**Kick-off: battery rail transfer cart, 20 t**

Our workshop customers move machine frames, dies and coils between bays that no single crane covers. They need a flat-deck, battery-powered cart that runs on floor rails, is loaded by crane and is led by one person walking beside it. Plan for 40 carts a year.

**Load.** 20 t, spread or on four feet of 300 x 300 mm standing anywhere on the deck. The load's centre may lie 600 mm off the middle lengthwise or 180 mm sideways, not both at once.

**Size.** Deck at least 5.4 x 2.4 m, and no more than 620 mm above the rails. Everything must pass within 7.0 x 3.2 m. Keep 40 mm clear of the floor, except at wheels and rail sweepers. The cart must weigh no more than 8 t and be liftable by crane.

**Track.** 1,435 mm gauge between heads, 24 kg/m light rail (107 mm high, head 51 mm wide), level, with the floor flush with the heads. The first set uses 9.5 m rails and needs 2 m of powered travel. We supply the equipment at the track's ends. The cart must stop there by itself, and a full-speed hit with full load must do no harm.

**Duty.** At least 18 m/min, laden or empty, with a creep speed below 5 m/min for positioning. At least 3 km per charge. The electrical system is 48 V to suit the works' chargers, and the traction drive is rated at 2,640 W input.

**Operation.** Control by radio or wired handset, never both. An emergency stop must be in reach at every corner. The cart must hold its place without power, and a dead, laden cart must be movable.

**Environment.** Indoors, with dust and splashes; electrical equipment to IP44. Battery ventilation to EN 62485.

**Design reasoning**

I start with the wheel load, because it sizes everything below the deck. I allow 7 t for the cart, so 27 t runs on four wheels. Centred, a wheel carries 17 kN of cart and 49 kN of load. With a 4,700 mm wheelbase, a load 600 mm off centre raises the second part by 600/2,350, to 62 kN. That makes 79 kN. I design for 81 kN, which allows 700 mm lengthwise or 220 mm sideways.

**Getting a deep beam under a low deck**

The natural frame is one beam over each rail. If the beam sat wholly above the wheels, whose flanges reach 372 mm above the rail, the 620 mm limit would leave it 236 mm deep. With the worst sideways offset, and the load taken as a point at midspan, such a beam sags about 9.5 mm. I let the wheels into notches in the beam ends instead. The beam is then 400 mm deep and the deck lies at 550 mm.

Each beam is a box: two 12 mm webs, 220 mm over the outside, between 250 x 20 mm flanges, with a section modulus of 2.27 million mm³. Its share is 98 kN x (1 + 180/743) = 122 kN. At midspan that gives 143 kNm, plus about 20 kNm from the cart itself, so 163 kNm / 2.27 million mm³ = 72 MPa. The load adds about 3 mm of sag. S235 is enough.

Eight cross beams join the boxes, and 12 x 150 mm ribs at 250 mm spacing carry the 12 mm deck. A 5 t foot wholly on one of the longest ribs, 850 mm, gives 8.6 kNm. With its strip of deck the rib has 86,000 mm³, hence 100 MPa. Gussets, a stringer and an edge channel carry the overhangs.

**Wheels that stay square in a welded frame**

An overhung wheel would be simple to change. But half a hub, a cover and half a housing put its middle at least 110 mm from the nearer bearing: 81 kN x 110 mm on an 80 mm journal is 177 MPa. I put a bearing on each side, 135 mm from the wheel's middle. At the hub's outer face the axle then sees 40.5 kN x 75 mm, or 60 MPa. C45, quenched and tempered, should endure about 145 MPa there, an estimate still to be tested. A 22216 spherical roller bearing carries over 200 kN dynamic, so 40.5 kN of radial load alone leaves it a life of about 200 million turns.

The wheels are 350 mm on the tread, cast in 42CrMo4 and hardened to about 340 HB. The housings are ductile iron castings, 320 a year, which suits sand moulds.

Milling a finished 6 m frame needs a very large machine. I weld sixteen small milled seats to the finished frame in one jig instead. Shims of 0.5 to 4 mm and slotted bolt holes take up what remains.

**One motor, two driven wheels**

I take rolling resistance as 1.5% of weight, so 4.0 kN laden. Accelerating 27 t at 0.3 m/s² takes 8.1 kN, and the armature about 1.5 kN more: 13.6 kN in all. A 48 V, 2.2 kW, 1,500 rpm motor gives 14 Nm rated and 35 Nm peak. Through 79.4 to 1 at 90% that is 1,000 and 2,500 Nm at the axle, or 5.7 and 14.3 kN at the rail. The reducer is rated 3,000 Nm and the gear couplings 4,000 Nm. At the 55 mm coupling seats, 2,500 Nm gives 77 MPa in shear.

A series motor would race with the cart empty, so I choose a separately excited one with a speed sensor. Speed is 1,500/79.4 x π x 0.35 = 20.8 m/min with any load.

A solid axle through both driven wheels would run in four bearings and fight every error of the frame. I split it into two half axles joined by a floating shaft with two gear couplings, which take about 7 mm of offset. The reducer hangs on the left half axle. A torque arm holds it at 510 mm, where 2,500 Nm becomes 4.9 kN.

The brake is spring applied, 32 Nm on the motor shaft, or about 2,500 Nm at the axle. A pull handle under the right edge releases it for as long as it is held out, so a dead cart can be towed by the eyes under the deck.

**Battery, cables and stops**

Eight 6 V, 210 Ah sealed blocks stand in a tray under a flush hatch. Their gas leaves through eight tubes of 36 mm bore, 81 cm² in all, at the top of the bay. A 125 A fuse sits beside the battery. The battery's cables and the signal leads to the front run in separate steel conduits, and a narrow bridge carries every cable that crosses the driven axle. The control box hangs at the driven end with all its controls inside the deck's edge.

The stop loop has two channels, each through the four corner buttons, the panel's stop, the wired handset's stop and, when radio is selected, the radio's. Either channel cuts the motor and drops the brake.

At each end a working limit trips 600 mm before the buffers. Stopping at 0.3 m/s² takes 0.347²/0.6 = 0.20 m plus response. A final limit at 200 mm cuts the power and drops the brake. If both fail, the laden cart brings 1.6 kJ, plus about 0.3 kJ in the armature, and a motor that still drives adds its push to that. With two 1.2 kJ buffers, 14.3 kN would use up the 0.5 kJ to spare in 35 mm, less than their stroke, so four stand at each end. Even over a buffer's whole length of 125 mm the push adds only 1.8 kJ. That makes 3.7 kJ against 4.8, or 0.92 kJ a buffer.

The buffers stand in pairs astride the sweeper posts, 12.5 mm clear of them, where the box beams' webs back the end plate. A larger pair would have to move out from the webs to clear the posts. Each buffer has its own stand on four M24 anchors. A push of 40 kN, which I allow for each, lifts the stand's toe by 28 kN, or 14 kN on each of the two anchors there.

**Making and servicing it**

At 40 a year I use laser-cut plate, sawn bar and MAG welding, with no press tools. The frame is welded upside down. Seats go on last, then paint. Wheelsets are built on the bench and bolted up from below, followed by torque arm, motor, tray and control box, all on trestles. Batteries go in through their hatch once the cart is on its rails. For service, the coupling sleeves draw back, the floating shaft lifts out through the drive hatch, and the reducer slides off after it, once motor, torque arm and the left coupling hub are off.

**Check against the brief**

- 20 t with the offsets: not shown yet. At the estimated 7 t of cart it is 79 kN on the worst wheel against 81. The drive and battery lie toward one end and may add about 1 kN there, so the margin is thin. It is gone above 7.5 t of cart: a heavier one needs a lighter frame or larger wheels.
- 5 t foot anywhere: met on the ribbed deck, and on the overhangs, where the shallowest gusset with its strip of deck reaches about 150 MPa; to be tested on the hatches and on the unribbed strip beyond the last cross beam at each end. With the hatches' ribs 300 mm apart, a soft foot between them could bring the 12 mm plate to about 200 MPa against a yield of 235. That margin is too small, so these ribs stand 250 mm apart like the deck's: 200 x (250/300)² = 139 MPa.
- Deck size and height: met, 6.0 x 2.7 m at 550 mm, against 5.4 x 2.4 m and 620 mm.
- Envelope: met, 6.07 m over the sweeper bolts and 2.73 m over the stop buttons, against 7.0 x 3.2 m.
- Floor clearance: met, 51 mm under the reducer against 40.
- Mass: 7 t estimated against 8, to be weighed.
- Crane lifting: met with slings within 45 degrees of vertical. Four 4 t hoist rings then count as 2.1 x 4 = 8.4 t.
- Track fit: met, with 5 mm of side play each way, provided the floor has a groove about 40 mm wide and 25 mm deep inside each rail for the wheel flanges, which the buyer has yet to confirm.
- Powered travel: met, 3.5 m between buffers less 2 x 0.6 = 2.3 m, against 2.
- Automatic stop and end impact: sized above, to be tested laden. At 40 kN a buffer, 160 kN / 27 t = 5.9 m/s² would slide a load that stands steel on steel, so the buffers' real force must be worked out, and lashing or mats chosen to suit.
- Speed: met, 20.8 m/min against 18, with creep set to 3 against 5.
- Range: to be tested. 80% of 10.1 kWh at the full 2,640 W lasts 3.05 h, or 3.8 km.
- Supply: met, 55 A x 48 V = 2,640 W.
- IP44: the motor is IP44 and the panel devices IP65; the assembled cart is to be tested. Brake, alarm lamps, radio receiver, wired handset and main fuse have no rating listed, and must be ordered to IP44.
- EN 62485: met for a gassing current of up to 81 / (28 x 0.05 x 24 cells) = 2.4 A, which the works' chargers must keep to; their data are still to be asked for.
- Either handset, stops at every corner, holding without power, moving when dead: met by the selector, corner buttons, brake and release.

Some weak spots stay open. The corner buttons stand 15 mm outside the deck's edge, so a knock can stop the cart; they need guard rings or a recess. A cart that reaches a final limit stays dead and must be towed back; whether that suits the workshops is a question for the buyer. With its brake released for towing, only the tow holds it, so a rigid tow bar must replace the chain. With a handle that locked out it could run someone down, so this one springs back and drops the brake when let go. It sits 35 cm above the floor, so it has a 600 mm strap by which a second person, walking upright beside the cart, holds it out during the tow. The strap's eyes are too small for a wrist. Between tows it hangs double from the handle, 60 mm above the floor.

design.py (build123d, millimetres) builds the pieces and their assembly, and ends with product, the parts list, where each made piece names the folder of its shop programs. Its other words: bodies: what moves as one, the first standing still; joins: how the copies of a body hold; joints: a tree, each at 0 in the pose drawn; holds_by: the pair that keeps a setting, or hand, or load; lifts_off: kept on by its weight, or free to be pulled out; stops: copies that meet at the end of a range; couples: gears, screws, belts and cables; followers: pushed along until they touch; cables: drawn only; order: each copy with the way it comes from, and how far; show: about six seconds of the product at work; stands: false if it is held, hung or bolted down; mounted: what a wall, door or bench holds; carries: the load of its use; yearly: how many are made in a year; spec: the ratings, loads, sizes and flows of such a product; drives: what moves each axis; tools: tool points with their payload; unit: two parts of one bought reducer or screw. Part 1 of 4:

FILE: design.py
"""Battery rail transfer cart for 20 t, on a length of its track.

x runs across the rails, y along them toward the driven end, z up from the rails' feet.
The workshop floor, which lies flush with the rail heads, is left out.
"""
import math

from build123d import *


# ---------------------------------------------------------------- track
GAUGE = 1435
RAIL_H, RAIL_HEAD, RAIL_FOOT, RAIL_WEB, RAIL_EDGE = 107, 51, 92, 11, 10  # GB/T 11264 light rail, 24 kg/m
RAIL_L, RAIL_Y = 9500, -600
RAIL_X = (GAUGE + RAIL_HEAD) / 2
TRAVEL = (-2350, 1150)  # from buffer to buffer
RUN_OUT = 600  # from the trip of a working limit to the buffers; the cart stops in 240, and in 350 if its braked wheels skid on oily rails
FINAL_RUN = 200  # likewise from a final limit, which cuts the power and drops the brake; that stops the laden cart in 150
RAMP_T, RAMP_TOP, RAMP_Z, RAMP_SLOPE, RAMP_LEG = 25, 750, RAIL_H + 73, 30, 80  # a limit ramp holds its switch open until the buffers are shut
BUFFER_D, BUFFER_L, BUFFER_Z, BUFFER_STUD = 125, 125, 475, 20  # four at each end take the 1.9 kJ of the laden cart at full speed, and up to 1.8 from a motor that still drives
STAND_W, STAND_T, STAND_H, STAND_FOOT = 130, 25, 515, 700  # buffer stands, from the top of their soles
SOLE_W, SOLE_TOE, ANCHOR_HOLE, ANCHOR_EDGE = 200, 85, 26, 45  # a sole is cast in under 82 of floor, and lifts by 28 kN at its toe when its buffer takes 40

# ---------------------------------------------------------------- deck and edges
DECK_L, DECK_W, DECK_H = 6000, 2700, 550
PLATE = 12  # deck, webs, end plates and side plates
DECK_Z = RAIL_H + DECK_H
UNDER_Z = DECK_Z - PLATE
SIDE_LIP, SIDE_PROUD, SIDE_H, END_LIP = 25, 12, 140, 22
SIDE_X = DECK_W / 2 - SIDE_LIP - PLATE  # inner face of a side plate
END_Y = DECK_L / 2 - END_LIP - PLATE  # inner face of an end plate
END_H, END_SLOPE, END_ROUND = 240, 135, 120
CUT_W, CUT_H, CUT_SLOPE = 1010, 60, 120
NAME_W, NAME_H, NAME_T, NAME_DROP, RIVET_HOLE = 460, 60, 2, 46, 4.3
NAME_RIVETS = [(s * (NAME_W / 2 - 10), e * (NAME_H / 2 - 10)) for s in (-1, 1) for e in (-1, 1)]
POST_W, POST_D, POST_WALL, POST_L, POST_Z = 70, 40, 5, 458, RAIL_H + 40
TIP_H, TIP_T, TIP_GAP, TIP_PITCH, TIP_BOLT = 72, 10, 10, 36, 54  # TIP_BOLT: above the tip's lower edge
POST_BOLT = RAIL_H + TIP_GAP + TIP_BOLT - POST_Z
CHANNEL_H, CHANNEL_D, CHANNEL_WALL, VENT_D = 140, 60, 8, 10  # edge member behind the side plate
CHANNEL_X = SIDE_X - CHANNEL_D

# ---------------------------------------------------------------- box beams and grid
BEAM_H, BEAM_W, BEAM_BOX, FLANGE_T = 400, 250, 220, 20  # BEAM_BOX: over the webs
WEB_H = BEAM_H - 2 * FLANGE_T
WEB_TOP, WEB_BOTTOM, BEAM_Z = UNDER_Z - FLANGE_T, UNDER_Z - FLANGE_T - WEB_H, UNDER_Z - BEAM_H
WEB_U = (BEAM_BOX - PLATE) / 2
SPLICE_Y = 1400  # the webs are butt welded here from plates that fit the laser's table
INNER_X, OUTER_X = RAIL_X - BEAM_BOX / 2, RAIL_X + BEAM_BOX / 2
STIFFENER, SNIPE = 10, 20  # thickness of diaphragms and gussets; corner cut that clears a weld and vents the box
MID_Y, BAY_Y, LUG_Y, LAST_Y = 350, 1050, 1750, 2600  # cross beams, each side of the middle
CROSS_Y = [-LUG_Y, -BAY_Y, -MID_Y, MID_Y, BAY_Y, LUG_Y]
CROSS_W, CROSS_L, LAST_WEB_H = 200, 2 * RAIL_X - BEAM_W, 145  # an end cross beam passes over the corner plates' welds
RIB_X, RIB_H = (125, 375), 150  # ribs at 250 bear a 5 t foot of 300 x 300 anywhere on the deck
STRINGER_X, STRINGER_H = 1060, 100
LUG_T, LUG_EYE, LUG_R, LUG_X, LUG_DROP = 25, 60, 70, 1235, 220  # the eye under the deck takes a tow chain
SLING_X, SLING_D, SLING_L, SLING_THREAD = 1160, 80, 60, 24  # a flush socket in each lug takes an M24 swivel hoist ring of 4 t
HATCH_W, HATCH_INSET, HATCH_GAP, HATCH_R = 1300, 50, 3, 20  # flush hatches over battery and drive, which lie on flanges all round
HATCH_SEAL = (4.5, 10)  # sponge strip in the gap round the battery hatch: thickness, height
LEDGE_HOLE_X, LEDGE_HOLE_Y = 450, 78  # M10 in a cross beam's flange
HATCH_RIB_X, HATCH_RIB_T, HATCH_RIB_H, HATCH_EYE_X = RIB_X, 20, 80, 300
BATTERY_BAY, DRIVE_BAY = (MID_Y, BAY_Y), (LUG_Y, LAST_Y)

# ---------------------------------------------------------------- wheels and axles; u runs outward from a wheel's middle
WHEELBASE = 4700
WHEEL_D, WHEEL_W, WHEEL_FLANGE, WHEEL_THROAT, SIDE_PLAY = 350, 110, 22, 8, 10  # single flange; the throat clears the rail's edge
HUB_D, HUB_L, WHEEL_WEB, RIM_D, WHEEL_TAPER, WHEEL_BLEND = 150, 120, 32, 280, 5, 12
FLANGE_U = -(RAIL_HEAD + SIDE_PLAY) / 2
AXLE_Y, AXLE_Z = WHEELBASE / 2, RAIL_H + WHEEL_D / 2
WHEEL_SEAT, WHEEL_PRESS = 90, 0.08  # H7/s6
BEARING_D, BEARING_OD, BEARING_W, BEARING_PRESS, BEARING_U = 80, 140, 33, 0.02, 135  # 22216 on m6
HOUSING_BORE = BEARING_OD + 0.04  # G7, so that an outer ring can float
BEARING_IN, BEARING_OUT = BEARING_U - BEARING_W / 2, BEARING_U + BEARING_W / 2
COLLAR_D, SHAFT_D, JOURNAL_U = 100, 70, 160
CLIP_T, CLIP_GROOVE, CLIP_SLOT = 2.5, 76.5, 2.65  # DIN 471 80 x 2.5
JOINT_X = 350  # the floating shaft between the driven wheels runs from the cart's middle to here
COUPLING_SEAT, COUPLING_PRESS, COUPLING_L = 55, 0.05, 100
COUPLING_D, COUPLING_T, COUPLING_HUB, COUPLING_PCD, COUPLING_BOLTS, SPIGOT_D, SPIGOT_H = 200, 25, 100, 168, 8, 120, 4
MESH_D, MESH_Z, MESH_W, MESH_HUB, MESH_SLEEVE, MESH_L = 112, 45, 20, 85, 140, 78  # two gear couplings tilt 1 degree each, for 7 mm between the axles
MESH_END = 3  # a sleeve's end wall; each sleeve draws back 6 off its spigot of 4, and the floating shaft lifts out through the hatch
HUB_ROOT, SEAT_ROOT, END_ROOT = 4, 2, 1  # radii in an axle's shoulders: outside the wheel, at the collar, at reducer and couplings; each mating bore's chamfer clears its radius
COUPLING_SINK = (21, 15)  # the screws' heads are sunk, so that nothing on a turning axle can catch
AXLE_GAP, CENTRE_DEEP, LEAD_IN, SLIDE_PLAY, PILOT_PLAY = 9, 7, 1, 0.04, 0.1  # CENTRE_DEEP: 60 degree centre holes
WHEEL_KEY, COUPLING_KEY, REDUCER_KEY = (25, 14, 100), (16, 10, 80), (18, 11, 160)  # DIN 6885 A: width, height, length
KEY_DEPTHS = {25: (9, 5.4), 18: (7, 4.4), 16: (6, 4.3), 8: (4, 3.3)}  # in the shaft, in the hub

# ---------------------------------------------------------------- corner housings; v runs from the axle toward the cart's end
HOUSING_R, BOSS_W, HOUSING_W, HOUSING_FACE = 106, 76, 60, 125  # HOUSING_FACE: from the axle to both seats
CAST_STOCK, CAST_DRAFT, CAST_ROUND = 4, 1.5, 3
FOOT_V, FOOT_T, LIP_H, HEEL_Z, SPOT_D = 200, 25, 8, -50, 46
TOP_BOLTS, BACK_BOLTS, BACK_TAP, BACK_DRILL = (130, 175), (10, 80), 36, 42  # M20: along v, and above the axle
SEAT_W, TOP_SEAT_T, BACK_SEAT_T, SEAT_SHORT = 48, 28, 18, 5
SHIM_T = 2  # shims of 0.5 to 4 on top of each housing level its wheel, and those behind it set it square
SHIM_SLOT = 6  # between the centres of the slots in a housing's foot and in a back seat: 4 of play each way, of which the shims take 2
CORNER_SLOT = 26  # the width of those in a corner plate, which also take the 3 that it may be out after bending and welding
COVER_D, COVER_T, COVER_PCD, COVER_RECESS, FLOAT = 196, 12, 170, 126, 2
COVER_L = COVER_T + (BOSS_W - BEARING_W) / 2 - FLOAT - 0.1
WHEEL_SEAL, AXLE_SEAL, SEAL_SHOULDER = (COLLAR_D, 120, 12), (SHAFT_D, 90, 10), 4  # DIN 3760: shaft, bore, width
COVER_WALL, NIPPLE_R = 15, 54
CORNER_W, CORNER_R, CORNER_WIDE, CORNER_NARROW, WHEEL_SLOT, WHEEL_SLOT_V = 370, 20, 215, 300, 130, 140
CORNER_V, CORNER_Z = HOUSING_FACE + SHIM_T + BACK_SEAT_T, HOUSING_FACE + SHIM_T + TOP_SEAT_T  # inner faces of the corner plate
POCKET_V, POCKET_R = 205, 10  # the box is closed this far behind the axle; the corners of the bottom flange's notch
SEAT_GUSSET_V, SEAT_GUSSET_H = (-60, 100), 100

# ---------------------------------------------------------------- drive; s runs from the axle toward the motor
STAGES = [(3.5, 62, 16), (2.5, 75, 17), (2, 79, 17)]  # from the axle: module, wheel, pinion
SHAFT_S = [sum(m * (a + b) / 2 for m, a, b in STAGES[:k]) for k in range(4)]
MOTOR_S = SHAFT_S[-1]
RATIO = math.prod(a / b for m, a, b in STAGES)
DRIVE_TILT = 12
REDUCER_BORE, REDUCER_L, QUILL_D = 60, 245, 80
CASE_W, CASE_R, CASE_NOSE, CASE_WALL, CASE_SIDE, CASE_PAD = 220, 124, 110, 10, 25, 10
GEAR_LANES = [(30, 60), (-25, 40), (-65, 28)]  # middle and face width of each stage
MOTOR_FLANGE, MOTOR_PCD, MOTOR_SPIGOT, MOTOR_SHAFT, MOTOR_SHAFT_L, MOTOR_FLANGE_T = 250, 215, 180, 28, 60, 14  # IEC B5, FF215
MOTOR_D, MOTOR_L, MOTOR_SEAT = 180, 370, 165  # MOTOR_SEAT: from the reducer's middle to the flange
MOTOR_NM, MOTOR_PEAK_NM, MOTOR_RPM, EFFICIENCY = 14, 35, 1500, 0.9
TERMINAL_BOX, TERMINAL_BOX_Z = (65, 110, 180), 150  # high, wide, long; its middle behind the flange
MOTOR_GLANDS = {"sensor": 30, "field": 70, "armature minus": 110, "armature plus": 150}  # x of each lead
BRAKE_D, BRAKE_L, BRAKE_PCD, BRAKE_BORE, BRAKE_FLANGE, BRAKE_DISC, BRAKE_GAP = 148, 64, 132, 25, 9, 10, 0.3
RELEASE_PIVOT, RELEASE_ARM, RELEASE_TURN, RELEASE_PULL = 30, 130, 8, 18  # the brake's release lever, and the stroke of its pull cable
STRAP_W, STRAP_T, STRAP_DROP = 25, 2, 280  # 600 of webbing, which hangs double from the release handle
ARM_T, ARM_S, ARM_PAD, ARM_PITCH, ARM_EYE = 20, 510, 130, 90, 80
BUSH_D, BUSH_L, PIN_D, FORK_W = 45, 30, 20, 70
FORK_SLOT, FORK_SHIM = 6, (20, 28, 2)  # slots and DIN 988 shims take up what the welded frame is out by
REDUCER_X = -COUPLING_L - REDUCER_L / 2
ARM_X = REDUCER_X - CASE_W / 2 - CASE_PAD - ARM_T / 2
MOTOR_X = REDUCER_X + MOTOR_SEAT


def on_drive(s):
    """y and z of a shaft that lies s from the driven axle."""
    return AXLE_Y - s * math.cos(math.radians(DRIVE_TILT)), AXLE_Z + s * math.sin(math.radians(DRIVE_TILT))


MOTOR_Y, MOTOR_Z = on_drive(MOTOR_S)
PIN_Y, PIN_Z = on_drive(ARM_S)

# ---------------------------------------------------------------- battery
CELL_L, CELL_W, CELL_H, CELL_POST, CELL_POST_H = 260, 180, 250, (90, 40), 20  # 6 V block
CELL_HANDLE, BOOT_WALL = (110, 12, 36), 4  # the hoist that lifts the hatch lifts the blocks by their handles
CELLS_IN_ROW = 4
TRAY_L, TRAY_W, TRAY_T, TRAY_R, TRAY_DEEP = 1130, 600, 4, 5, 40
PACKING, PACKING_FITTED = (340, 24, 10), 7  # foam strips round the blocks take up their tolerance
TRAY_INSIDE = 2 * (CELL_W + PACKING_FITTED)
TRAY_Y, TRAY_Z = sum(BATTERY_BAY) / 2, BEAM_Z - TRAY_DEEP  # the floor that the blocks stand on
STOP_BAR, STOP_L = 30, 340
ROD_X, ROD_L = (CELLS_IN_ROW * CELL_L + STOP_BAR) / 2 + PACKING_FITTED, 270
CLAMP_W, CLAMP_H, CLAMP_WALL, CLAMP_L = 50, 25, 4, 1114

# ---------------------------------------------------------------- control box, from the middle of its inside floor
BOX_W, BOX_D, BOX_H, BOX_T, BOX_R = 720, 280, 230, 2, 2
BOX_Y, BOX_Z = 2805, RAIL_H + 102  # under the rear plate's cut-out, with every control inside the deck's edge
WALL_W, WALL_H = BOX_W - 2 * BOX_T, BOX_H - 2 * BOX_T
DOOR_T, DOOR_FRAME_T, DOOR_H, DOOR_OPENING = 3, 4, BOX_H + 40, (680, 202)  # the gear plate goes in through the opening
DOOR_SCREWS = [(x, e * (DOOR_H / 2 - 10)) for x in range(-340, 341, 170) for e in (-1, 1)]
DOOR_STANDOFF, GASKET_T, GASKET_W = (7.1, 8), 6, 15  # the door seats on the standoffs with its foam squeezed to 4
HANGER_T, HANGER_W, HANGER_PITCH, HANGER_BOLT = 8, 256, 180, 190
HANGER_SHIM = (6.4, 18, 1.6)  # ISO 7093, chosen to fill the gap between box and hanger
HANGER_Y, HANGER_X = END_Y - HANGER_W / 2, BOX_W / 2 + HANGER_SHIM[2] + HANGER_T
GEAR_W, GEAR_H, GEAR_T, GEAR_Z, FOOT = 670, 160, 6, 96, 3  # the gear plate stands on the back wall, so every terminal faces the door; FOOT: the switchgear's flange
GEAR_SCREWS = [(s * 322, e * 65) for s in (-1, 1) for e in (-1, 1)]
GEAR = {  # place on the gear plate as seen from the door, mounting holes, power studs, height of the studs
    "Motor controller": ((-154, 0), [(s * 85, e * 50) for s in (-1, 1) for e in (-1, 1)], [(30, -35), (-10, -35), (-50, -35)], 83),  # M-, B+, B-
    "Main contactor": ((-279, 0), [(0, -44), (0, 44)], [(0, -20), (0, 20)], 110),
    "Control fuse": ((-44, 0), [(0, -32), (0, 32)], [(0, -16), (0, 16)], 28),
    "Converter": ((8, 0), [(0, -54), (0, 54)], [(25, -30), (25, 10), (25, 30)], 49),
}
MAIN_FUSE = ((380, -220), [(-52, 0), (52, 0)], [(-30, 0), (30, 0)], 45)  # likewise, on the tray's rim beside the battery's plus post
SWITCHGEAR = GEAR | {"Main fuse": MAIN_FUSE}
BOARD_AT, BOARD_W, BOARD_D, BOARD_T, STANDOFF = (180, 0), 260, 140, 1.6, 12
BOARD_HOLES = [(x, e * (BOARD_D / 2 - 5)) for x in (5 - BOARD_W / 2, 0, BOARD_W / 2 - 5) for e in (-1, 1)]
SOCKET_ROWS, HEADER_H = (52, 34, -52), {3.81: 9, 5.08: 12}  # HEADER_H: by pitch
SOCKETS = {  # flanged plugs on the relay board: x, row, poles, pitch; only those that do the same job fit each other's headers
    "left limit": (114, 0, 2, 3.81), "radio": (75, 0, 12, 3.81), "left final limit": (32, 0, 4, 3.81), "rear left stop": (4, 0, 4, 3.81), "rear alarm": (-22, 0, 3, 3.81),
    "right limit": (-51, 0, 3, 5.08), "right final limit": (-82, 0, 4, 3.81), "rear right stop": (-110, 0, 4, 3.81),
    "front right stop": (70, 1, 4, 3.81), "front alarm": (42, 1, 3, 3.81), "front left stop": (14, 1, 4, 3.81), "pendant": (-26, 1, 9, 3.81), "reset": (-67, 1, 5, 3.81),
    "brake": (-104, 1, 4, 5.08),
    "panel": (75, 2, 13, 3.81), "controller": (20, 2, 6, 3.81), "supply": (-64, 2, 2, 5.08), "contactor": (-103, 2, 5, 5.08),
}
PANEL_Z = 170
PANEL = {  # x on the panel, thread, collar, depth behind the panel's face
    "Stop button": (-260, 22, 30, 47), "Station selector": (-180, 22, 30, 45), "Speed control": (-110, 22, 30, 40), "Battery gauge": (-40, 22, 29, 42),
    "Power lamp": (30, 22, 29, 42), "Key switch": (100, 22, 30, 45), "Charge socket": (175, 30, 42, 35), "Isolator": (255, 50, 64, 45),
}
PANEL_PLAY, COLLAR_H, ISOLATOR_STUD = 0.4, 10, 14
PANEL_SEALS, SEAL_T, SEAL_FITTED = {22: 28, 30: 40, 50: 62}, 1, 0.8  # rubber rings under the collars: bore and outside
PANEL_Y = BOX_D / 2 + DOOR_STANDOFF[1] + DOOR_T + SEAL_FITTED
GLAND_ROW = 198  # above the gear plate
POWER_GLANDS = dict(zip(("field", "armature minus", "armature plus", "battery minus", "battery plus"), range(160, 321, 40)))
SIGNAL_GLANDS = dict(zip([*[name for name in SOCKETS if SOCKETS[name][1] < 2], "sensor"], range(-325, 124, 32)))
GLANDS = {  # thread, its length, spanner size, height, cable, places
    "Power gland": (20, 8, 25, 27, 10, list(POWER_GLANDS.values())),
    "Signal gland": (16, 7, 19, 23, 6, list(SIGNAL_GLANDS.values())),
}

# ---------------------------------------------------------------- conduits and fittings
CONDUIT_D, CONDUIT_WALL, CONDUIT_HOLE = 40, 2, 43
HOLE_DROP = (CONDUIT_HOLE - CONDUIT_D) / 2 - 0.1  # a tube lies against the top of its holes
SIGNAL_X, SIGNAL_Z, SIGNAL_Y = 590, UNDER_Z - 62, (-LAST_Y - 40, 2300)
POWER_X, POWER_Z, POWER_Y = 480, UNDER_Z - 98, (BAY_Y - 30, 2200)
# Four tubes a side lead charging gas from the top of the battery bay out through the side plates: 81 cm2, where EN 62485 asks 56 to 78. Air comes in from below, beside the tray
GAS_Y, GAS_Z, GAS_PROUD = [TRAY_Y + e * y for e in (-1, 1) for y in (170, 240)], WEB_TOP - 33, 8  # where the stringer is least bent
GAS_X = (INNER_X - GAS_PROUD, SIDE_X + PLATE + GAS_PROUD)
SLEEVE_Y, SLEEVE_Z, SLEEVE_L = 2740, UNDER_Z - 78, 240
RELEASE_Y, RELEASE_Z = round(MOTOR_Y), round(MOTOR_Z + RELEASE_ARM)  # the sleeve for the brake's pull cable
GUARD_W, GUARD_T, GUARD_Y, GUARD_LIP = 1080, 3, (2490, 2625), 20  # the cable tray lies behind reducer and couplings, and drops out on two bolts
GUARD_POST = (20, 4)  # tube and wall of the posts that it hangs by
BRIDGE_W, BRIDGE_Y, BRIDGE_LIP = 100, (2200, GUARD_Y[0] - 3), 30  # every cable crosses the driven axle here, between the right coupling and its bearing
GUARD_Z, TIE_HOLE, TIE_PITCH = BOX_Z + GLAND_ROW - 6, 8, 80  # the floor of both, and the holes for cable ties
LAMP_X, LAMP_Y, LAMP_H, LAMP_BASE, LAMP_PITCH, LAMP_FLANGE = 1033, 2880, 278, 130, 100, 8  # the front cage's foot hangs below the end plate
LAMP_D, LAMP_BODY, LAMP_GLAND, CAGE_WIRE = 104, 100, 75, 4
STOP_Y, STOP_Z = SLEEVE_Y, UNDER_Z - SIDE_H / 2  # a stop button in each end of each side plate
BRACKET_W, BRACKET_H, BRACKET_T, BRACKET_Y, BRACKET_Z = 220, 140, 5, RELEASE_Y, UNDER_Z - SIDE_H - 50  # under the right edge, outside the rail
BRACKET = {"Reset button": (-75, 22, 30, 40), "Release guide": (0, 22, 30, 60), "Pendant socket": (75, 22, 28, 25)}  # as on the panel, along y
DEVICES = PANEL | BRACKET | {"Corner stop": (STOP_Y, 22, 30, 47)}
LIMIT_Z, LIMIT_BODY, LIMIT_PITCH, LIMIT_LEVER = 70, (40, 70, 33), 28, 55  # LIMIT_Z: above the box's floor
BLOCK_W, BLOCK_WALL, BLOCK_R, BLOCK_L, BLOCK_AHEAD = 60, 5, 8, 80, 70  # a block on each hanger sets the final limit out into a lane of its own
LIMIT_KINDS = {"limit": (0, 0, RUN_OUT), "final limit": (BLOCK_AHEAD, BLOCK_W, FINAL_RUN)}  # along the hanger, out from it, and from the trip to the buffers
RADIO_Z, RADIO_BODY, RADIO_PITCH = 325, (80, 120, 60), 140
PENDANT_Y, PENDANT_BODY, PENDANT_LEAD = 2590, (220, 56, 66), 8
CRADLE_X, CRADLE_L, CRADLE_H, CRADLE_LIP, CRADLE_T = CHANNEL_X + 8, 224, 140, 40, 3  # it hangs under the right edge
CRADLE_END, CRADLE_SLOT = 50, 30  # height of its ends, and their slot for the lead
HOOK_Y, HOOK_L, HOOK_H, HOOK_LIP, COIL_D, COIL_TURNS = 2290, 40, 60, 25, 260, 4  # the pendant's 4 m lead hangs on a hook

HEXAGONS = {6: (10, 4, 5.2), 8: (13, 5.3, 6.8), 10: (16, 6.4, 8.4), 12: (18, 7.5, 10.8), 20: (30, 12.5, 18)}  # flats, head, nut
WASHERS = {8: (8.4, 16, 1.6), 10: (10.5, 20, 2)}  # ISO 7089
LOCK_WASHERS = {6: (6.5, 10.8, 1.8), 8: (8.7, 13.5, 2.5), 10: (10.7, 16.6, 2.5), 12: (13, 19.5, 2.5), 20: (21.4, 39, 3.4)}  # wedge-lock pairs, DIN 25201; M20 is the wide kind, for slots
PAN_HEADS = {3: (5.6, 2.4), 5: (9.5, 3.7)}  # ISO 7045
CLINCH_NUTS = {5: (6.4, 8.7, 2), 6: (8.7, 11, 4)}  # shank, body, height
SINK_D = 22.4  # head of ISO 10642 M10
PITCHES = {3: 0.5, 4: 0.7, 5: 0.8, 6: 1, 8: 1.25, 10: 1.5, 12: 1.75, 16: 2, 20: 2.5, 24: 3}
CLEAR = {3: 3.2, 4: 4.5, 5: 5.5, 6: 6.6, 8: 9, 10: 11, 12: 13.5, 16: 17.5, 20: 22}

UP = (Align.CENTER, Align.CENTER, Align.MIN)
DOWN = (Align.CENTER, Align.CENTER, Align.MAX)


def corners(sketch, *points):
    """The sketch's corners at these points."""
    return [sketch.vertices().sort_by_distance((*p, 0))[0] for p in points]


def mirrored(half):
    """A whole outline from its right half."""
    return [*half, *[(-x, y) for x, y in reversed(half)]]


def circle_of(d, count, start=0):
    return [(d / 2 * math.cos(math.radians(start + 360 * k / count)), d / 2 * math.sin(math.radians(start + 360 * k / count))) for k in range(count)]


def square_of(pitch):
    return [(s * pitch / 2, e * pitch / 2) for s in (-1, 1) for e in (-1, 1)]


def bent_section(plane, path, thickness, radius):
    """Section of a bent sheet whose middle line runs through path."""
    heads = [(Vector(b) - Vector(a)).normalized() for a, b in zip(path, path[1:])]
    mitres = [Vector(0, 0, thickness / 2).cross(a + b) / (1 + a.dot(b)) for a, b in zip([heads[0], *heads], [*heads, heads[-1]])]
    left, right = [[(x + side * mitre.X, y + side * mitre.Y) for (x, y), mitre in zip(path, mitres)] for side in (1, -1)]
    with BuildSketch(plane) as section:
        Polygon(*right, *left[::-1], align=None)
        for k in range(1, len(heads)):
            inside, outside = (left, right) if heads[k - 1].cross(heads[k]).Z > 0 else (right, left)
            fillet(corners(section, inside[k]), radius)
            fillet(corners(section, outside[k]), radius + thickness)
    return section.sketch


def channel_section(width, depth, wall):
    """Rolled channel with its back on y = 0."""
    with BuildSketch() as section:
        Polygon(*mirrored([(width / 2, 0), (width / 2, depth), (width / 2 - wall, depth), (width / 2 - wall, wall)]), align=None)
    return section.sketch


def make_bar(width, height, length):
    """A sawn length of flat bar, along z."""
    with BuildPart() as bar:
        Box(width, height, length)
    return bar.part


def gas_holes(middle):
    """y and z of the holes for the vent tubes, in a piece whose middle lies at this height."""
    return [(y, GAS_Z - HOLE_DROP - middle) for y in GAS_Y]


def make_tube(length):
    with BuildPart() as tube:
        Cylinder(CONDUIT_D / 2, length)
        Hole(CONDUIT_D / 2 - CONDUIT_WALL)
    return tube.part


# ================================================================ deck
def make_deck_plate(start, end, bay=None):
    """The deck from y = start to end."""
    # five plates that fit the laser's table are butt welded and ground flush
    # the welder grinds a V into each butt; plates and webs are drawn with that V filled
    with BuildPart() as plate:
        with BuildSketch():
            Rectangle(DECK_W, end - start)
            if bay:
                with Locations((0, (sum(bay) - start - end) / 2)):
                    RectangleRounded(HATCH_W, bay[1] - bay[0] - 2 * HATCH_INSET, HATCH_R, mode=Mode.SUBTRACT)
            for y in {start, end} & {-LUG_Y, LUG_Y}:
                with Locations(*[(s * SLING_X, y - (start + end) / 2) for s in (-1, 1)]):
                    Circle((SLING_D + 0.2) / 2, mode=Mode.SUBTRACT)  # for the lifting sockets
        extrude(amount=PLATE / 2, both=True)
    return plate.part


def make_front_deck():
    return make_deck_plate(-DECK_L / 2, -LUG_Y)


def make_long_deck():
    return make_deck_plate(-LUG_Y, -MID_Y)


def make_middle_deck():
    return make_deck_plate(-MID_Y, MID_Y)


def make_battery_deck():
    return make_deck_plate(MID_Y, LUG_Y, BATTERY_BAY)


def make_drive_deck():
    return make_deck_plate(LUG_Y, DECK_L / 2, DRIVE_BAY)


def ledge_holes(bay):
    """The tapped holes in the flanges round a bay, from its middle."""
    return [(s * LEDGE_HOLE_X, e * ((bay[1] - bay[0]) / 2 - LEDGE_HOLE_Y)) for s in (-1, 1) for e in (-1, 1)]


def hatch_size(bay, more=0):
    """Width, length and corner radius."""
    return HATCH_W - 2 * (HATCH_GAP - more), bay[1] - bay[0] - 2 * (HATCH_INSET + HATCH_GAP - more), HATCH_R - HATCH_GAP + more


def make_hatch(bay):
    with BuildPart() as hatch:
        with BuildSketch():
            RectangleRounded(*hatch_size(bay))
            with GridLocations(2 * HATCH_EYE_X, 0, 2, 1):
                Circle(12 / 2, mode=Mode.SUBTRACT)  # M12 for lifting eyes, plugged in service
        extrude(amount=PLATE / 2, both=True)
        with Locations(*[(x, y, PLATE / 2) for x, y in ledge_holes(bay)]):
            CounterSinkHole(CLEAR[10] / 2, SINK_D / 2, counter_sink_angle=90)
    return hatch.part


def make_battery_hatch():
    return make_hatch(BATTERY_BAY)


def make_drive_hatch():
    return make_hatch(DRIVE_BAY)


def make_battery_hatch_rib():
    return make_bar(HATCH_RIB_T, HATCH_RIB_H, BAY_Y - MID_Y - CROSS_W - 20)


def make_drive_hatch_rib():
    return make_bar(HATCH_RIB_T, HATCH_RIB_H, LAST_Y - LUG_Y - CROSS_W - 20)


def make_end_plate(holes=()):
    """Origin: the middle of its top edge."""
    bottom = [(SIDE_X - END_SLOPE, -END_H), (CUT_W / 2, -END_H), (CUT_W / 2 - CUT_SLOPE, CUT_H - END_H)]
    with BuildPart() as plate:
        with BuildSketch() as outline:
            Polygon(*mirrored([(SIDE_X, 0), (SIDE_X, -SIDE_H), *bottom])[::-1], align=None)
            fillet(corners(outline, *mirrored(bottom)), END_ROUND)
            for x, y in holes:
                with Locations((x, y - NAME_DROP)):
                    Circle(RIVET_HOLE / 2, mode=Mode.SUBTRACT)
        extrude(amount=PLATE / 2, both=True)
    return plate.part


def make_front_plate():
    return make_end_plate(NAME_RIVETS)


def make_rear_plate():
    return make_end_plate()


def make_nameplate():
    with BuildPart() as plate:
        with BuildSketch():
            RectangleRounded(NAME_W, NAME_H, 3)
            with Locations(*NAME_RIVETS):
                Circle(RIVET_HOLE / 2, mode=Mode.SUBTRACT)
        extrude(amount=NAME_T)
    return plate.part


EDGE_VENTS, STRINGER_VENTS = gas_holes(UNDER_Z - SIDE_H / 2), gas_holes(UNDER_Z - STRINGER_H / 2)


def make_side_plate():
    with BuildPart() as plate:
        Box(PLATE, SIDE_H, 2 * (END_Y + PLATE + SIDE_PROUD))
        with Locations(Plane.YZ):
            with GridLocations(0, 2 * STOP_Y, 1, 2):
                Hole(DEVICES["Corner stop"][1] / 2)  # M22 x 1.5 for the stop buttons
            with Locations(*[(z, -y) for y, z in EDGE_VENTS]):
                Hole(CONDUIT_HOLE / 2)
    return plate.part


def make_side_channel():
    with BuildPart() as channel:
        extrude(channel_section(CHANNEL_H, CHANNEL_D, CHANNEL_WALL), amount=END_Y, both=True)
        with Locations(Plane.XZ):
            Hole(VENT_D / 2)  # vents the closed edge
            with GridLocations(0, 2 * STOP_Y, 1, 2):
                Hole(GLANDS["Signal gland"][0] / 2)  # M16 x 1.5 for the stop buttons' leads
            with Locations(*[(z, y) for y, z in EDGE_VENTS]):
                Hole(CONDUIT_HOLE / 2)
    return channel.part


def make_left_side_channel():
    with BuildPart() as channel:
        mirror(make_side_channel(), about=Plane.XY)
    return channel.part


def make_sweeper_post():
    """Open at the top, and drained through its foot."""
    with BuildPart() as post:
        extrude(channel_section(POST_W, POST_D, POST_WALL), amount=POST_L, dir=(0, 0, 1))
        with Locations(Plane.XZ):
            with Locations((-TIP_PITCH / 2, POST_BOLT), (TIP_PITCH / 2, POST_BOLT)):
                Hole(CLEAR[8] / 2)
    return post.part


def make_sweeper_tip():
    with BuildPart() as tip:
        with BuildSketch():
            RectangleRounded(POST_W, TIP_H, 3, align=(Align.CENTER, Align.MIN))
            with Locations((-TIP_PITCH / 2, TIP_BOLT), (TIP_PITCH / 2, TIP_BOLT)):
                Circle(CLEAR[8] / 2, mode=Mode.SUBTRACT)
        extrude(amount=TIP_T)
    return tip.part


# ================================================================ box beams
def make_top_flange():
    return make_bar(BEAM_W, FLANGE_T, 2 * END_Y)


def make_bottom_flange():
    """Each end is forked round a wheel, and braces the foot of its corner plate against the rail's side thrust."""
    end = AXLE_Y - CORNER_V - PLATE
    with BuildPart() as flange:
        with BuildSketch():
            Rectangle(2 * end, BEAM_W)
            with GridLocations(WHEELBASE, 0, 2, 1):
                RectangleRounded(2 * POCKET_V, WHEEL_SLOT, POCKET_R, mode=Mode.SUBTRACT)
        extrude(amount=FLANGE_T / 2, both=True)
    return flange.part


def make_middle_web():
    with BuildPart() as web:
        Box(2 * SPLICE_Y, WEB_H, PLATE)
        with Locations(*gas_holes(WEB_TOP - WEB_H / 2)):
            Hole(CONDUIT_HOLE / 2)
    return web.part


def make_end_web(sleeves=((SLEEVE_Y, SLEEVE_Z),)):
    """Notched for the wheel's housings. Origin: the axle; x is v."""
    # the welder bevels the notch's upright edge 10 x 45 degrees on the box's outside, for a flush weld beside the back bolts; it is drawn with that bevel filled
    top, bottom, notch = WEB_TOP - AXLE_Z, WEB_BOTTOM - AXLE_Z, (-CORNER_V - PLATE, CORNER_Z + PLATE)
    with BuildPart() as web:
        with BuildSketch() as outline:
            Polygon((SPLICE_Y - AXLE_Y, bottom), (notch[0], bottom), notch, (END_Y - AXLE_Y, notch[1]), (END_Y - AXLE_Y, top), (SPLICE_Y - AXLE_Y, top), align=None)
            fillet(corners(outline, notch), CORNER_R + PLATE)
            with Locations(*[(y - AXLE_Y, z - HOLE_DROP - AXLE_Z) for y, z in sleeves]):
                Circle(CONDUIT_HOLE / 2, mode=Mode.SUBTRACT)
        extrude(amount=PLATE / 2, both=True)
    return web.part


def make_brake_web():
    """The end web beside the brake."""
    return make_end_web(((SLEEVE_Y, SLEEVE_Z), (RELEASE_Y, RELEASE_Z)))


def make_diaphragm(height=WEB_H):
    with BuildPart() as plate:
        with BuildSketch() as outline:
            Rectangle(BEAM_BOX - 2 * PLATE, height, align=(Align.CENTER, Align.MAX))
            chamfer(outline.vertices(), SNIPE)
        extrude(amount=STIFFENER / 2, both=True)
    return plate.part


def make_end_diaphragm():
    return make_diaphragm(WEB_TOP - AXLE_Z - CORNER_Z - PLATE)


CORNER_FOLD = (Plane.YZ, [(-CORNER_V - PLATE / 2, HEEL_Z), (-CORNER_V - PLATE / 2, CORNER_Z + PLATE / 2), (END_Y - AXLE_Y, CORNER_Z + PLATE / 2)], PLATE, CORNER_R)


def make_corner_plate():
    """Lines the notch, and carries the seats. Origin: the axle, at the wheel's middle; y is v."""
    (back, top), (end, top) = CORNER_FOLD[1][1:]
    with BuildPart() as plate:
        extrude(bent_section(*CORNER_FOLD), amount=CORNER_W / 2, both=True)
        with BuildSketch() as plan:
            Polygon(*mirrored([(CORNER_W / 2, 2 * back), (CORNER_W / 2, CORNER_WIDE), (BEAM_W / 2, CORNER_NARROW), (BEAM_W / 2, end)]), align=None)
            with Locations((0, WHEEL_SLOT_V)):
                RectangleRounded(WHEEL_SLOT, WHEELBASE / 4, 20, align=(Align.CENTER, Align.MAX), mode=Mode.SUBTRACT)
        extrude(amount=2 * top, both=True, mode=Mode.INTERSECT)
        with BuildSketch(Plane.XZ):
            with Locations(*[(s * BEARING_U, z) for s in (-1, 1) for z in BACK_BOLTS]):
                SlotCenterToCenter(SHIM_SLOT, CORNER_SLOT, rotation=90)
        extrude(amount=CORNER_V + PLATE, mode=Mode.SUBTRACT)
    return plate.part


TOP_PAD, BACK_PAD = (SEAT_SHORT - HOUSING_FACE, FOOT_V + SEAT_SHORT, TOP_BOLTS), (HEEL_Z + SEAT_SHORT, HOUSING_FACE - SEAT_SHORT, BACK_BOLTS)  # start, end, bolts


def pad_outline(start, end, holes, d, play, slotted=False):
    with BuildSketch() as outline:
        with Locations(((start + end) / 2, 0)):
            Rectangle(end - start, SEAT_W - play)
        with Locations(*[(x, 0) for x in holes]):
            if slotted:
                SlotCenterToCenter(SHIM_SLOT, d, mode=Mode.SUBTRACT)
            else:
                Circle(d / 2, mode=Mode.SUBTRACT)
    return outline.sketch


def make_seat(pad, thickness, d, slotted=False):
    """A machined pad along x, whose face z = 0 bears on a housing's shim; the top one fits the housing's groove."""
    with BuildPart() as seat:
        extrude(pad_outline(*pad, d, 0.2, slotted), amount=thickness)
        chamfer(seat.faces().sort_by(Axis.Z)[0].outer_wire().edges().filter_by(Axis.X), LEAD_IN)
    return seat.part


def make_top_seat():
    return make_seat(TOP_PAD, TOP_SEAT_T, 20)


def make_back_seat():
    return make_seat(BACK_PAD, BACK_SEAT_T, CLEAR[20], slotted=True)


def make_shim(pad):
    with BuildPart() as shim:
        extrude(pad_outline(*pad, CLEAR[20], 1), amount=SHIM_T)
    return shim.part


def make_top_shim():
    return make_shim(TOP_PAD)


def make_back_shim():
    return make_shim(BACK_PAD)


def make_seat_gusset():
    reach = (CORNER_W - BEAM_BOX) / 2 - 5
    with BuildPart() as gusset:
        with BuildSketch():
            Polygon((10, 0), (reach, 0), (reach, 15), (15, SEAT_GUSSET_H), (0, SEAT_GUSSET_H), (0, 10), align=None)
        extrude(amount=STIFFENER / 2, both=True)
    return gusset.part


# ================================================================ cross beams, ribs and outriggers
def make_cross_flange(holes=(), length=CROSS_L):
    with BuildPart() as flange:
        with BuildSketch():
            Rectangle(length, CROSS_W)
            for x in holes:
                with Locations((x, LEDGE_HOLE_Y)):
                    Circle(10 / 2, mode=Mode.SUBTRACT)
        extrude(amount=FLANGE_T / 2, both=True)
    return flange.part


def make_tapped_flange(length=CROSS_L):
    return make_cross_flange((-LEDGE_HOLE_X, LEDGE_HOLE_X), length)


def make_end_cross_flange():
    """The lower flange of an end cross beam, which reaches the box beams' webs. The rear one carries the cable tray."""
    return make_tapped_flange(2 * INNER_X)


def make_cross_web(height=WEB_H):
    """Origin: the middle of its top edge."""
    with BuildPart() as web:
        with BuildSketch() as outline:
            Rectangle(2 * INNER_X, height, align=(Align.CENTER, Align.MAX))
            chamfer(outline.vertices(), 10)
            with Locations((SIGNAL_X, SIGNAL_Z - HOLE_DROP - WEB_TOP), (POWER_X, POWER_Z - HOLE_DROP - WEB_TOP)):
                Circle(CONDUIT_HOLE / 2, mode=Mode.SUBTRACT)
        extrude(amount=PLATE / 2, both=True)
    return web.part


def make_end_cross_web():
    return make_cross_web(LAST_WEB_H)


def make_deck_rib(span=2 * MID_Y):
    """Fits between two cross beams, under their flanges. Origin: the middle of its top edge."""
    end, flange = (span - PLATE) / 2, (span - CROSS_W) / 2 - 1
    with BuildPart() as rib:
        with BuildSketch():
            Polygon(*mirrored([(end, -RIB_H), (end, -FLANGE_T - 10), (end - 10, -FLANGE_T), (flange, -FLANGE_T), (flange, 0)]), align=None)
        extrude(amount=PLATE / 2, both=True)
    return rib.part


def make_long_rib():
    return make_deck_rib(LAST_Y - LUG_Y)


def outrigger_outline(depth, eye=False):
    """From a beam's outer web to the side channel, slotted for the stringer. Origin: the cart's middle, under the deck."""
    flange = RAIL_X + BEAM_W / 2 + 1
    with BuildSketch() as outline:
        Polygon((OUTER_X, -depth), (OUTER_X + 50, -depth), (CHANNEL_X, -CHANNEL_H), (CHANNEL_X, 0), (flange, 0), (flange, -FLANGE_T - 1), (OUTER_X, -FLANGE_T - 1), align=None)
        if eye:
            Polygon((OUTER_X + 50, -depth), (LUG_X, -LUG_DROP - LUG_R), (LUG_X + LUG_R, -LUG_DROP), (LUG_X + LUG_R, -CHANNEL_H), (CHANNEL_X, -CHANNEL_H), align=None)
            with Locations((LUG_X, -LUG_DROP)):
                Circle(LUG_R)
                Circle(LUG_EYE / 2, mode=Mode.SUBTRACT)
            with Locations((SLING_X, 0)):
                Rectangle(SLING_D + 0.5, SLING_L - PLATE, align=(Align.CENTER, Align.MAX), mode=Mode.SUBTRACT)
                Rectangle(1.5 * SLING_THREAD, SLING_L + PLATE, align=(Align.CENTER, Align.MAX), mode=Mode.SUBTRACT)  # room for the tap
        with Locations((STRINGER_X, 0)):
            Rectangle(PLATE + 0.5, STRINGER_H, align=(Align.CENTER, Align.MAX), mode=Mode.SUBTRACT)
    return outline.sketch


def make_outrigger():
    with BuildPart() as gusset:
        extrude(outrigger_outline(UNDER_Z - WEB_BOTTOM - 10), amount=STIFFENER / 2, both=True)
    return gusset.part


def make_end_outrigger():
    with BuildPart() as gusset:
        extrude(outrigger_outline(UNDER_Z - AXLE_Z - CORNER_Z - PLATE - 10), amount=STIFFENER / 2, both=True)
    return gusset.part


def make_lifting_lug():
    with BuildPart() as lug:
        extrude(outrigger_outline(UNDER_Z - WEB_BOTTOM - 10, eye=True), amount=LUG_T / 2, both=True)
    return lug.part


def make_lifting_socket():
    """Welded into lug and deck, and ground flush, so that a sling runs clear from its ring to the hook. Origin: its top."""
    with BuildPart() as socket:
        Cylinder(SLING_D / 2, SLING_L, align=DOWN)
        Hole(SLING_THREAD / 2)
    return socket.part


def make_stringer():
    with BuildPart() as stringer:
        Box(PLATE, STRINGER_H, 2 * (LAST_Y + 25))
        with Locations(Plane.YZ):
            with Locations(*[(z, -y) for y, z in STRINGER_VENTS]):
                Hole(CONDUIT_HOLE / 2)
    return stringer.part


def make_vent_tube():
    return make_tube(GAS_X[1] - GAS_X[0])


def make_signal_conduit():
    return make_tube(SIGNAL_Y[1] - SIGNAL_Y[0])


def make_power_conduit():
    return make_tube(POWER_Y[1] - POWER_Y[0])


def make_cable_sleeve():
    return make_tube(SLEEVE_L)


GUARD_H, GUARD_D = WEB_TOP - LAST_WEB_H - FLANGE_T - GUARD_Z, GUARD_Y[1] - GUARD_Y[0]
GUARD_FOLD = (Plane.YZ, [(0, -GUARD_T / 2), (GUARD_D - GUARD_T / 2, -GUARD_T / 2), (GUARD_D - GUARD_T / 2, -GUARD_LIP)], GUARD_T, GUARD_T)
GUARD_BOLTS = [(s * LEDGE_HOLE_X, LAST_Y - LEDGE_HOLE_Y - GUARD_Y[0]) for s in (-1, 1)]
BRIDGE_X, BRIDGE_SIDE = RAIL_X - (CORNER_W + BRIDGE_W) / 2, (BRIDGE_W - GUARD_T) / 2
BRIDGE_FOLD = (Plane.XZ, [(-BRIDGE_SIDE, BRIDGE_LIP), (-BRIDGE_SIDE, -GUARD_T / 2), (BRIDGE_SIDE, -GUARD_T / 2), (BRIDGE_SIDE, AXLE_Z + CORNER_Z + PLATE / 2 - GUARD_Z)], GUARD_T, GUARD_T)


def make_cable_tray():
    """Leads the cables along the control box's glands; with it down, a spanner reaches them from the hatch. Origin: the middle of its floor's front edge."""
    with BuildPart() as tray:
        extrude(bent_section(*GUARD_FOLD), amount=GUARD_W / 2, both=True)
        with Locations(*GUARD_BOLTS):
            Hole(CLEAR[10] / 2)
        with Locations((0, GUARD_D / 2)):
            with GridLocations(TIE_PITCH, TIE_PITCH, 11, 2):
                Hole(TIE_HOLE / 2)
    return tray.part


def make_tray_post():
    with BuildPart() as post:
        Cylinder(GUARD_POST[0] / 2, GUARD_H, align=UP)
        Hole(GUARD_POST[0] / 2 - GUARD_POST[1])
    return post.part


def make_cable_bridge():
    """Keeps the cables off the driven axle; its high side is welded to the corner plate. Origin: the middle of its floor."""
    with BuildPart() as bridge:
        extrude(bent_section(*BRIDGE_FOLD), amount=(BRIDGE_Y[1] - BRIDGE_Y[0]) / 2, both=True)
        with GridLocations(BRIDGE_W / 2, TIE_PITCH, 2, 4):
            Hole(TIE_HOLE / 2)
    return bridge.part


# ================================================================ running gear
def wheel_section(bore=WHEEL_SEAT):
    """Half the wheel's section: x is the radius, y is u."""
    tread, tip, hub, rim = WHEEL_D / 2, WHEEL_D / 2 + WHEEL_FLANGE, HUB_D / 2, RIM_D / 2
    web = [(r, s * WHEEL_WEB / 2) for r in (hub + WHEEL_TAPER, rim - WHEEL_TAPER) for s in (-1, 1)]
    with BuildSketch() as section:
        Polygon((bore / 2, -HUB_L / 2), (hub, -HUB_L / 2), web[0], web[2], (rim, -WHEEL_W / 2), (tip, -WHEEL_W / 2), (tip, FLANGE_U), (tread, FLANGE_U),
                (tread, WHEEL_W / 2), (rim, WHEEL_W / 2), web[3], web[1], (hub, HUB_L / 2), (bore / 2, HUB_L / 2), align=None)
        fillet(corners(section, *web), WHEEL_BLEND)
        fillet(corners(section, (tread, FLANGE_U)), WHEEL_THROAT)
        fillet(corners(section, (tip, FLANGE_U), (tip, -WHEEL_W / 2)), 6)
        chamfer(corners(section, (tread, WHEEL_W / 2)), 3)
        chamfer(corners(section, (bore / 2, HUB_L / 2), (bore / 2, -HUB_L / 2)), SEAT_ROOT)
    return section.sketch


def hub_keyway(bore, width):
    with BuildSketch() as keyway:
        Rectangle(bore / 2 + KEY_DEPTHS[width][1], width, align=(Align.MIN, Align.CENTER))
    return keyway.sketch


def make_wheel():
    with BuildPart() as wheel:
        revolve(Plane.XZ * wheel_section(), Axis.Z)
        extrude(hub_keyway(WHEEL_SEAT, WHEEL_KEY[0]), amount=HUB_L, both=True, mode=Mode.SUBTRACT)
    return wheel.part


HUB_SEAT, KEY_MIDDLE = COUPLING_SEAT + COUPLING_PRESS, (COUPLING_L + AXLE_GAP) / 2
WHEEL_STEPS = [(BEARING_D + BEARING_PRESS, RAIL_X - BEARING_IN), (COLLAR_D, RAIL_X - HUB_L / 2), (WHEEL_SEAT + WHEEL_PRESS, RAIL_X + HUB_L / 2 - 1),
               (BEARING_D + BEARING_PRESS, RAIL_X + JOURNAL_U)]
CLIP_GROOVES = (RAIL_X - BEARING_OUT - CLIP_SLOT, RAIL_X + BEARING_OUT)

AXLES = {  # from the cart's middle outward: its start; each diameter and its end; each key, its seat and its middle; circlip grooves. No shaft has more than two bearings
    "Stub axle": (RAIL_X - JOURNAL_U, WHEEL_STEPS, [(WHEEL_KEY, WHEEL_SEAT, RAIL_X)], CLIP_GROOVES),
    "Half axle": (JOINT_X + AXLE_GAP, [(HUB_SEAT, JOINT_X + COUPLING_L), (SHAFT_D, RAIL_X - JOURNAL_U), *WHEEL_STEPS],
                  [(COUPLING_KEY, COUPLING_SEAT, JOINT_X + KEY_MIDDLE), (WHEEL_KEY, WHEEL_SEAT, RAIL_X)], CLIP_GROOVES),
    "Drive half axle": (AXLE_GAP, [(HUB_SEAT, COUPLING_L), (REDUCER_BORE - SLIDE_PLAY, COUPLING_L + REDUCER_L), (SHAFT_D, RAIL_X - JOURNAL_U), *WHEEL_STEPS],
                        [(COUPLING_KEY, COUPLING_SEAT, KEY_MIDDLE), (REDUCER_KEY, REDUCER_BORE, -REDUCER_X), (WHEEL_KEY, WHEEL_SEAT, RAIL_X)], CLIP_GROOVES),
    "Floating shaft": (AXLE_GAP, [(HUB_SEAT, COUPLING_L), (SHAFT_D, JOINT_X - COUPLING_L), (HUB_SEAT, JOINT_X - AXLE_GAP)],
                       [(COUPLING_KEY, COUPLING_SEAT, KEY_MIDDLE), (COUPLING_KEY, COUPLING_SEAT, JOINT_X - KEY_MIDDLE)], ()),
}


def axle_outline(name, stock=0):
    """Radius and z of an axle's corners, with a lead-in at each outer corner. stock: a side, for grinding."""
    start, steps, keys, grooves = AXLES[name]
    steps, lead, points = [(d + 2 * stock, end) for d, end in steps], LEAD_IN + stock, []
    for k, (d, end) in enumerate(steps):
        rises, falls = k == 0 or steps[k - 1][0] < d, k == len(steps) - 1 or steps[k + 1][0] < d
        points += [(d / 2 - lead, start), (d / 2, start + lead)] if rises else [(d / 2, start)]
        points += [(d / 2, end - lead), (d / 2 - lead, end)] if falls else [(d / 2, end)]
        start = end
    return points


def axle_section(name, stock=0):
    """Half an axle's section, with a radius in every shoulder: x is the radius, y is z."""
    start, steps, keys, grooves = AXLES[name]
    end, centre = steps[-1][1], CENTRE_DEEP * math.tan(math.radians(30))
    roots = {RAIL_X - BEARING_IN: SEAT_ROOT, RAIL_X - HUB_L / 2: SEAT_ROOT, WHEEL_STEPS[2][1]: HUB_ROOT}
    with BuildSketch() as section:
        Polygon((0, start + CENTRE_DEEP), (centre, start), *axle_outline(name, stock), (centre, end), (0, end - CENTRE_DEEP), align=None)
        for (d, z), (after, beyond) in zip(steps, steps[1:]):
            fillet(corners(section, (min(d, after) / 2 + stock, z)), roots.get(z, END_ROOT) - stock)
    return section.sketch


def make_axle(name):
    start, steps, keys, grooves = AXLES[name]
    with BuildPart() as axle:
        with BuildSketch(Plane.XZ):
            add(axle_section(name))
            for z in grooves:
                with Locations((CLIP_GROOVE / 2, z)):
                    Rectangle(5, CLIP_SLOT, align=Align.MIN, mode=Mode.SUBTRACT)
        revolve(axis=Axis.Z)
        for (width, height, length), seat, middle in keys:
            with BuildSketch(Plane.YZ.offset(seat / 2 - KEY_DEPTHS[width][0])):
                with Locations((0, middle)):
                    SlotOverall(length, width, rotation=90)
            extrude(amount=height, mode=Mode.SUBTRACT)
    return axle.part


def make_stub_axle():
    return make_axle("Stub axle")


def make_half_axle():
    return make_axle("Half axle")


def make_drive_half_axle():
    return make_axle("Drive half axle")


def make_floating_shaft():
    return make_axle("Floating shaft")


COUPLING_HOLES = circle_of(COUPLING_PCD, COUPLING_BOLTS, 180 / COUPLING_BOLTS)


def make_recess_coupling():
    """The rigid half at each end of the floating shaft. Origin: the face that meets the gear coupling."""
    bore, hub, pilot, floor = COUPLING_SEAT / 2, COUPLING_HUB / 2, SPIGOT_D / 2, SPIGOT_H + 1
    with BuildPart() as half:
        with BuildSketch(Plane.XZ) as section:
            Polygon((bore, floor), (pilot, floor), (pilot, 0), (COUPLING_D / 2, 0), (COUPLING_D / 2, COUPLING_T), (hub, COUPLING_T), (hub, COUPLING_L), (bore, COUPLING_L), align=None)
            fillet(corners(section, (hub, COUPLING_T)), 3)
            chamfer(corners(section, (pilot, 0), (COUPLING_D / 2, 0), (COUPLING_D / 2, COUPLING_T), (hub, COUPLING_L), (bore, COUPLING_L)), LEAD_IN)
        revolve(axis=Axis.Z)
        with Locations(*[(x, y, COUPLING_T) for x, y in COUPLING_HOLES]):
            CounterBoreHole(CLEAR[12] / 2, COUPLING_SINK[0] / 2, COUPLING_SINK[1])
        extrude(hub_keyway(COUPLING_SEAT, COUPLING_KEY[0]), amount=COUPLING_L, both=True, mode=Mode.SUBTRACT)
    return half.part


SPACER_PRESS = 0.07  # shrunk on warm, so that the seal cannot hold it back
SPACER_BORE, SPACER_L = BEARING_D + BEARING_PRESS - SPACER_PRESS, BEARING_IN - HUB_L / 2


def make_spacer():
    """Between wheel and outer bearing; the seal runs on it. Origin: the face at the wheel, whose chamfer clears the axle's radius."""
    inside, outside = SPACER_BORE / 2, COLLAR_D / 2
    with BuildPart() as spacer:
        with BuildSketch(Plane.XZ) as section:
            Polygon((inside, 0), (outside, 0), (outside, SPACER_L), (inside, SPACER_L), align=None)
            chamfer(corners(section, (inside, 0)), HUB_ROOT)
            chamfer(corners(section, (outside, 0), (outside, SPACER_L), (inside, SPACER_L)), LEAD_IN)
        revolve(axis=Axis.Z)
    return spacer.part


def housing_outline():
    """The casting at its parting, seen along the axle: x is v, y is up."""
    back, top, under = -HOUSING_FACE - CAST_STOCK, HOUSING_FACE + LIP_H + CAST_STOCK, HOUSING_FACE - FOOT_T - 2
    heel = math.atan2(HEEL_Z, back) + math.acos(HOUSING_R / math.hypot(HEEL_Z, back))
    tangent = (HOUSING_R * math.cos(heel), HOUSING_R * math.sin(heel))
    straight = [(HOUSING_R, under), (FOOT_V, under), (FOOT_V, top), (back, top), (back, HEEL_Z)]
    with BuildSketch() as outline:
        with BuildLine():
            Polyline((HOUSING_R, 0), *straight, tangent)
            ThreePointArc(tangent, (0, -HOUSING_R), (HOUSING_R, 0))
        make_face()
        fillet(corners(outline, *straight), CAST_ROUND + 2)
    return outline.sketch


def housing_casting():
    """With stock on top, back, bore and both bosses."""
    high, bore = BOSS_W / 2 + CAST_STOCK, BEARING_OD / 2 - CAST_STOCK
    lean = high * math.tan(math.radians(CAST_DRAFT))
    with BuildPart() as casting:
        extrude(housing_outline(), amount=HOUSING_W / 2, taper=CAST_DRAFT)
        fillet(casting.edges().group_by(Axis.Z)[-1], CAST_ROUND)
        Cone(COVER_D / 2 + lean, COVER_D / 2, high, align=UP)
        fillet(casting.edges().filter_by(lambda e: e.is_closed).sort_by(Axis.Z)[0], CAST_ROUND)
        Cone(bore - lean, bore, high, align=UP, mode=Mode.SUBTRACT)
        mirror(about=Plane.XY)
    return casting.part


COVER_BOLTS = circle_of(COVER_PCD, 4, 45)  # stretched over nine diameters, they need no lock


def make_bearing_housing():
    """Corner housing: its grooved top and its back bear on the seats. Origin: the bearing's middle."""
    with BuildPart() as housing:
        add(housing_casting())
        with Locations((-HOUSING_FACE, HOUSING_FACE + LIP_H, 0)):
            Box(2 * FOOT_V, 2 * FOOT_V, BOSS_W, align=(Align.MIN, Align.MAX, Align.CENTER), mode=Mode.INTERSECT)
        Hole(HOUSING_BORE / 2)
        chamfer(housing.edges().filter_by(GeomType.CIRCLE).filter_by(lambda e: abs(e.radius - HOUSING_BORE / 2) < 0.01), LEAD_IN)
        with Locations((0, HOUSING_FACE, 0)):
            Box(3 * FOOT_V, LIP_H, SEAT_W, align=(Align.CENTER, Align.MIN, Align.CENTER), mode=Mode.SUBTRACT)
        with Locations(*COVER_BOLTS):
            Hole(CLEAR[10] / 2)
        feet = [Plane((v, HOUSING_FACE - FOOT_T, 0), x_dir=(1, 0, 0), z_dir=(0, 1, 0)) for v in TOP_BOLTS]
        with BuildSketch(*feet):
            SlotCenterToCenter(SHIM_SLOT, CLEAR[20])
        extrude(amount=FOOT_T, mode=Mode.SUBTRACT)
        with Locations(*feet):
            Cylinder(SPOT_D / 2, 10, align=DOWN, mode=Mode.SUBTRACT)
        with Locations(*[Plane((-HOUSING_FACE, z, 0), z_dir=(1, 0, 0)) for z in BACK_BOLTS]):
            Cylinder(20 / 2, BACK_TAP, align=UP, mode=Mode.SUBTRACT)
            Cylinder((20 - PITCHES[20]) / 2, BACK_DRILL, align=UP, mode=Mode.SUBTRACT)
    return housing.part


COVER_SPIGOT = BEARING_OD - PILOT_PLAY


def cover_bore(seal):
    """Radius and z of a cover's inside, from its outer face inward."""
    if not seal:
        return [(0, COVER_WALL), (COVER_RECESS / 2, COVER_WALL), (COVER_RECESS / 2, COVER_L)]
    shaft, seat, width = seal
    mouth = SEAL_SHOULDER + width + LEAD_IN
    return [(shaft / 2 + 2, 0), (shaft / 2 + 2, SEAL_SHOULDER), (seat / 2, SEAL_SHOULDER), (seat / 2, mouth - LEAD_IN), (seat / 2 + LEAD_IN, mouth), (COVER_RECESS / 2, mouth), (COVER_RECESS / 2, COVER_L)]


def make_cover(seal, bolt_hole, nipple_at=None):
    """Origin: its outer face; the spigot points to +z."""
    inside = cover_bore(seal)
    with BuildPart() as cover:
        with BuildSketch(Plane.XZ) as section:
            Polygon(*[(0, 0)] * (not seal), (COVER_D / 2, 0), (COVER_D / 2, COVER_T), (COVER_SPIGOT / 2, COVER_T), (COVER_SPIGOT / 2, COVER_L), *inside[::-1], align=None)
            chamfer(corners(section, (COVER_D / 2, 0), (COVER_SPIGOT / 2, COVER_L)), LEAD_IN)
        revolve(axis=Axis.Z)
        with Locations(*COVER_BOLTS):
            Hole(bolt_hole / 2)
        if nipple_at is not None:
            with Locations((nipple_at, 0)):
                Hole(GREASE_NIPPLE_D / 2)  # M8 x 1 for the grease nipple
    return cover.part


def make_blind_cover():
    return make_cover(None, CLEAR[10], 0)


def make_axle_cover():
    return make_cover(AXLE_SEAL, CLEAR[10], NIPPLE_R)


def make_wheel_cover():
    return make_cover(WHEEL_SEAL, 10)


def make_locating_ring():
    """Two of these take up the float of each wheel's outer bearing."""
    with BuildPart() as ring:
        Cylinder(BEARING_OD / 2 - 0.2, FLOAT, align=UP)
        Hole(COVER_RECESS / 2)
    return ring.part
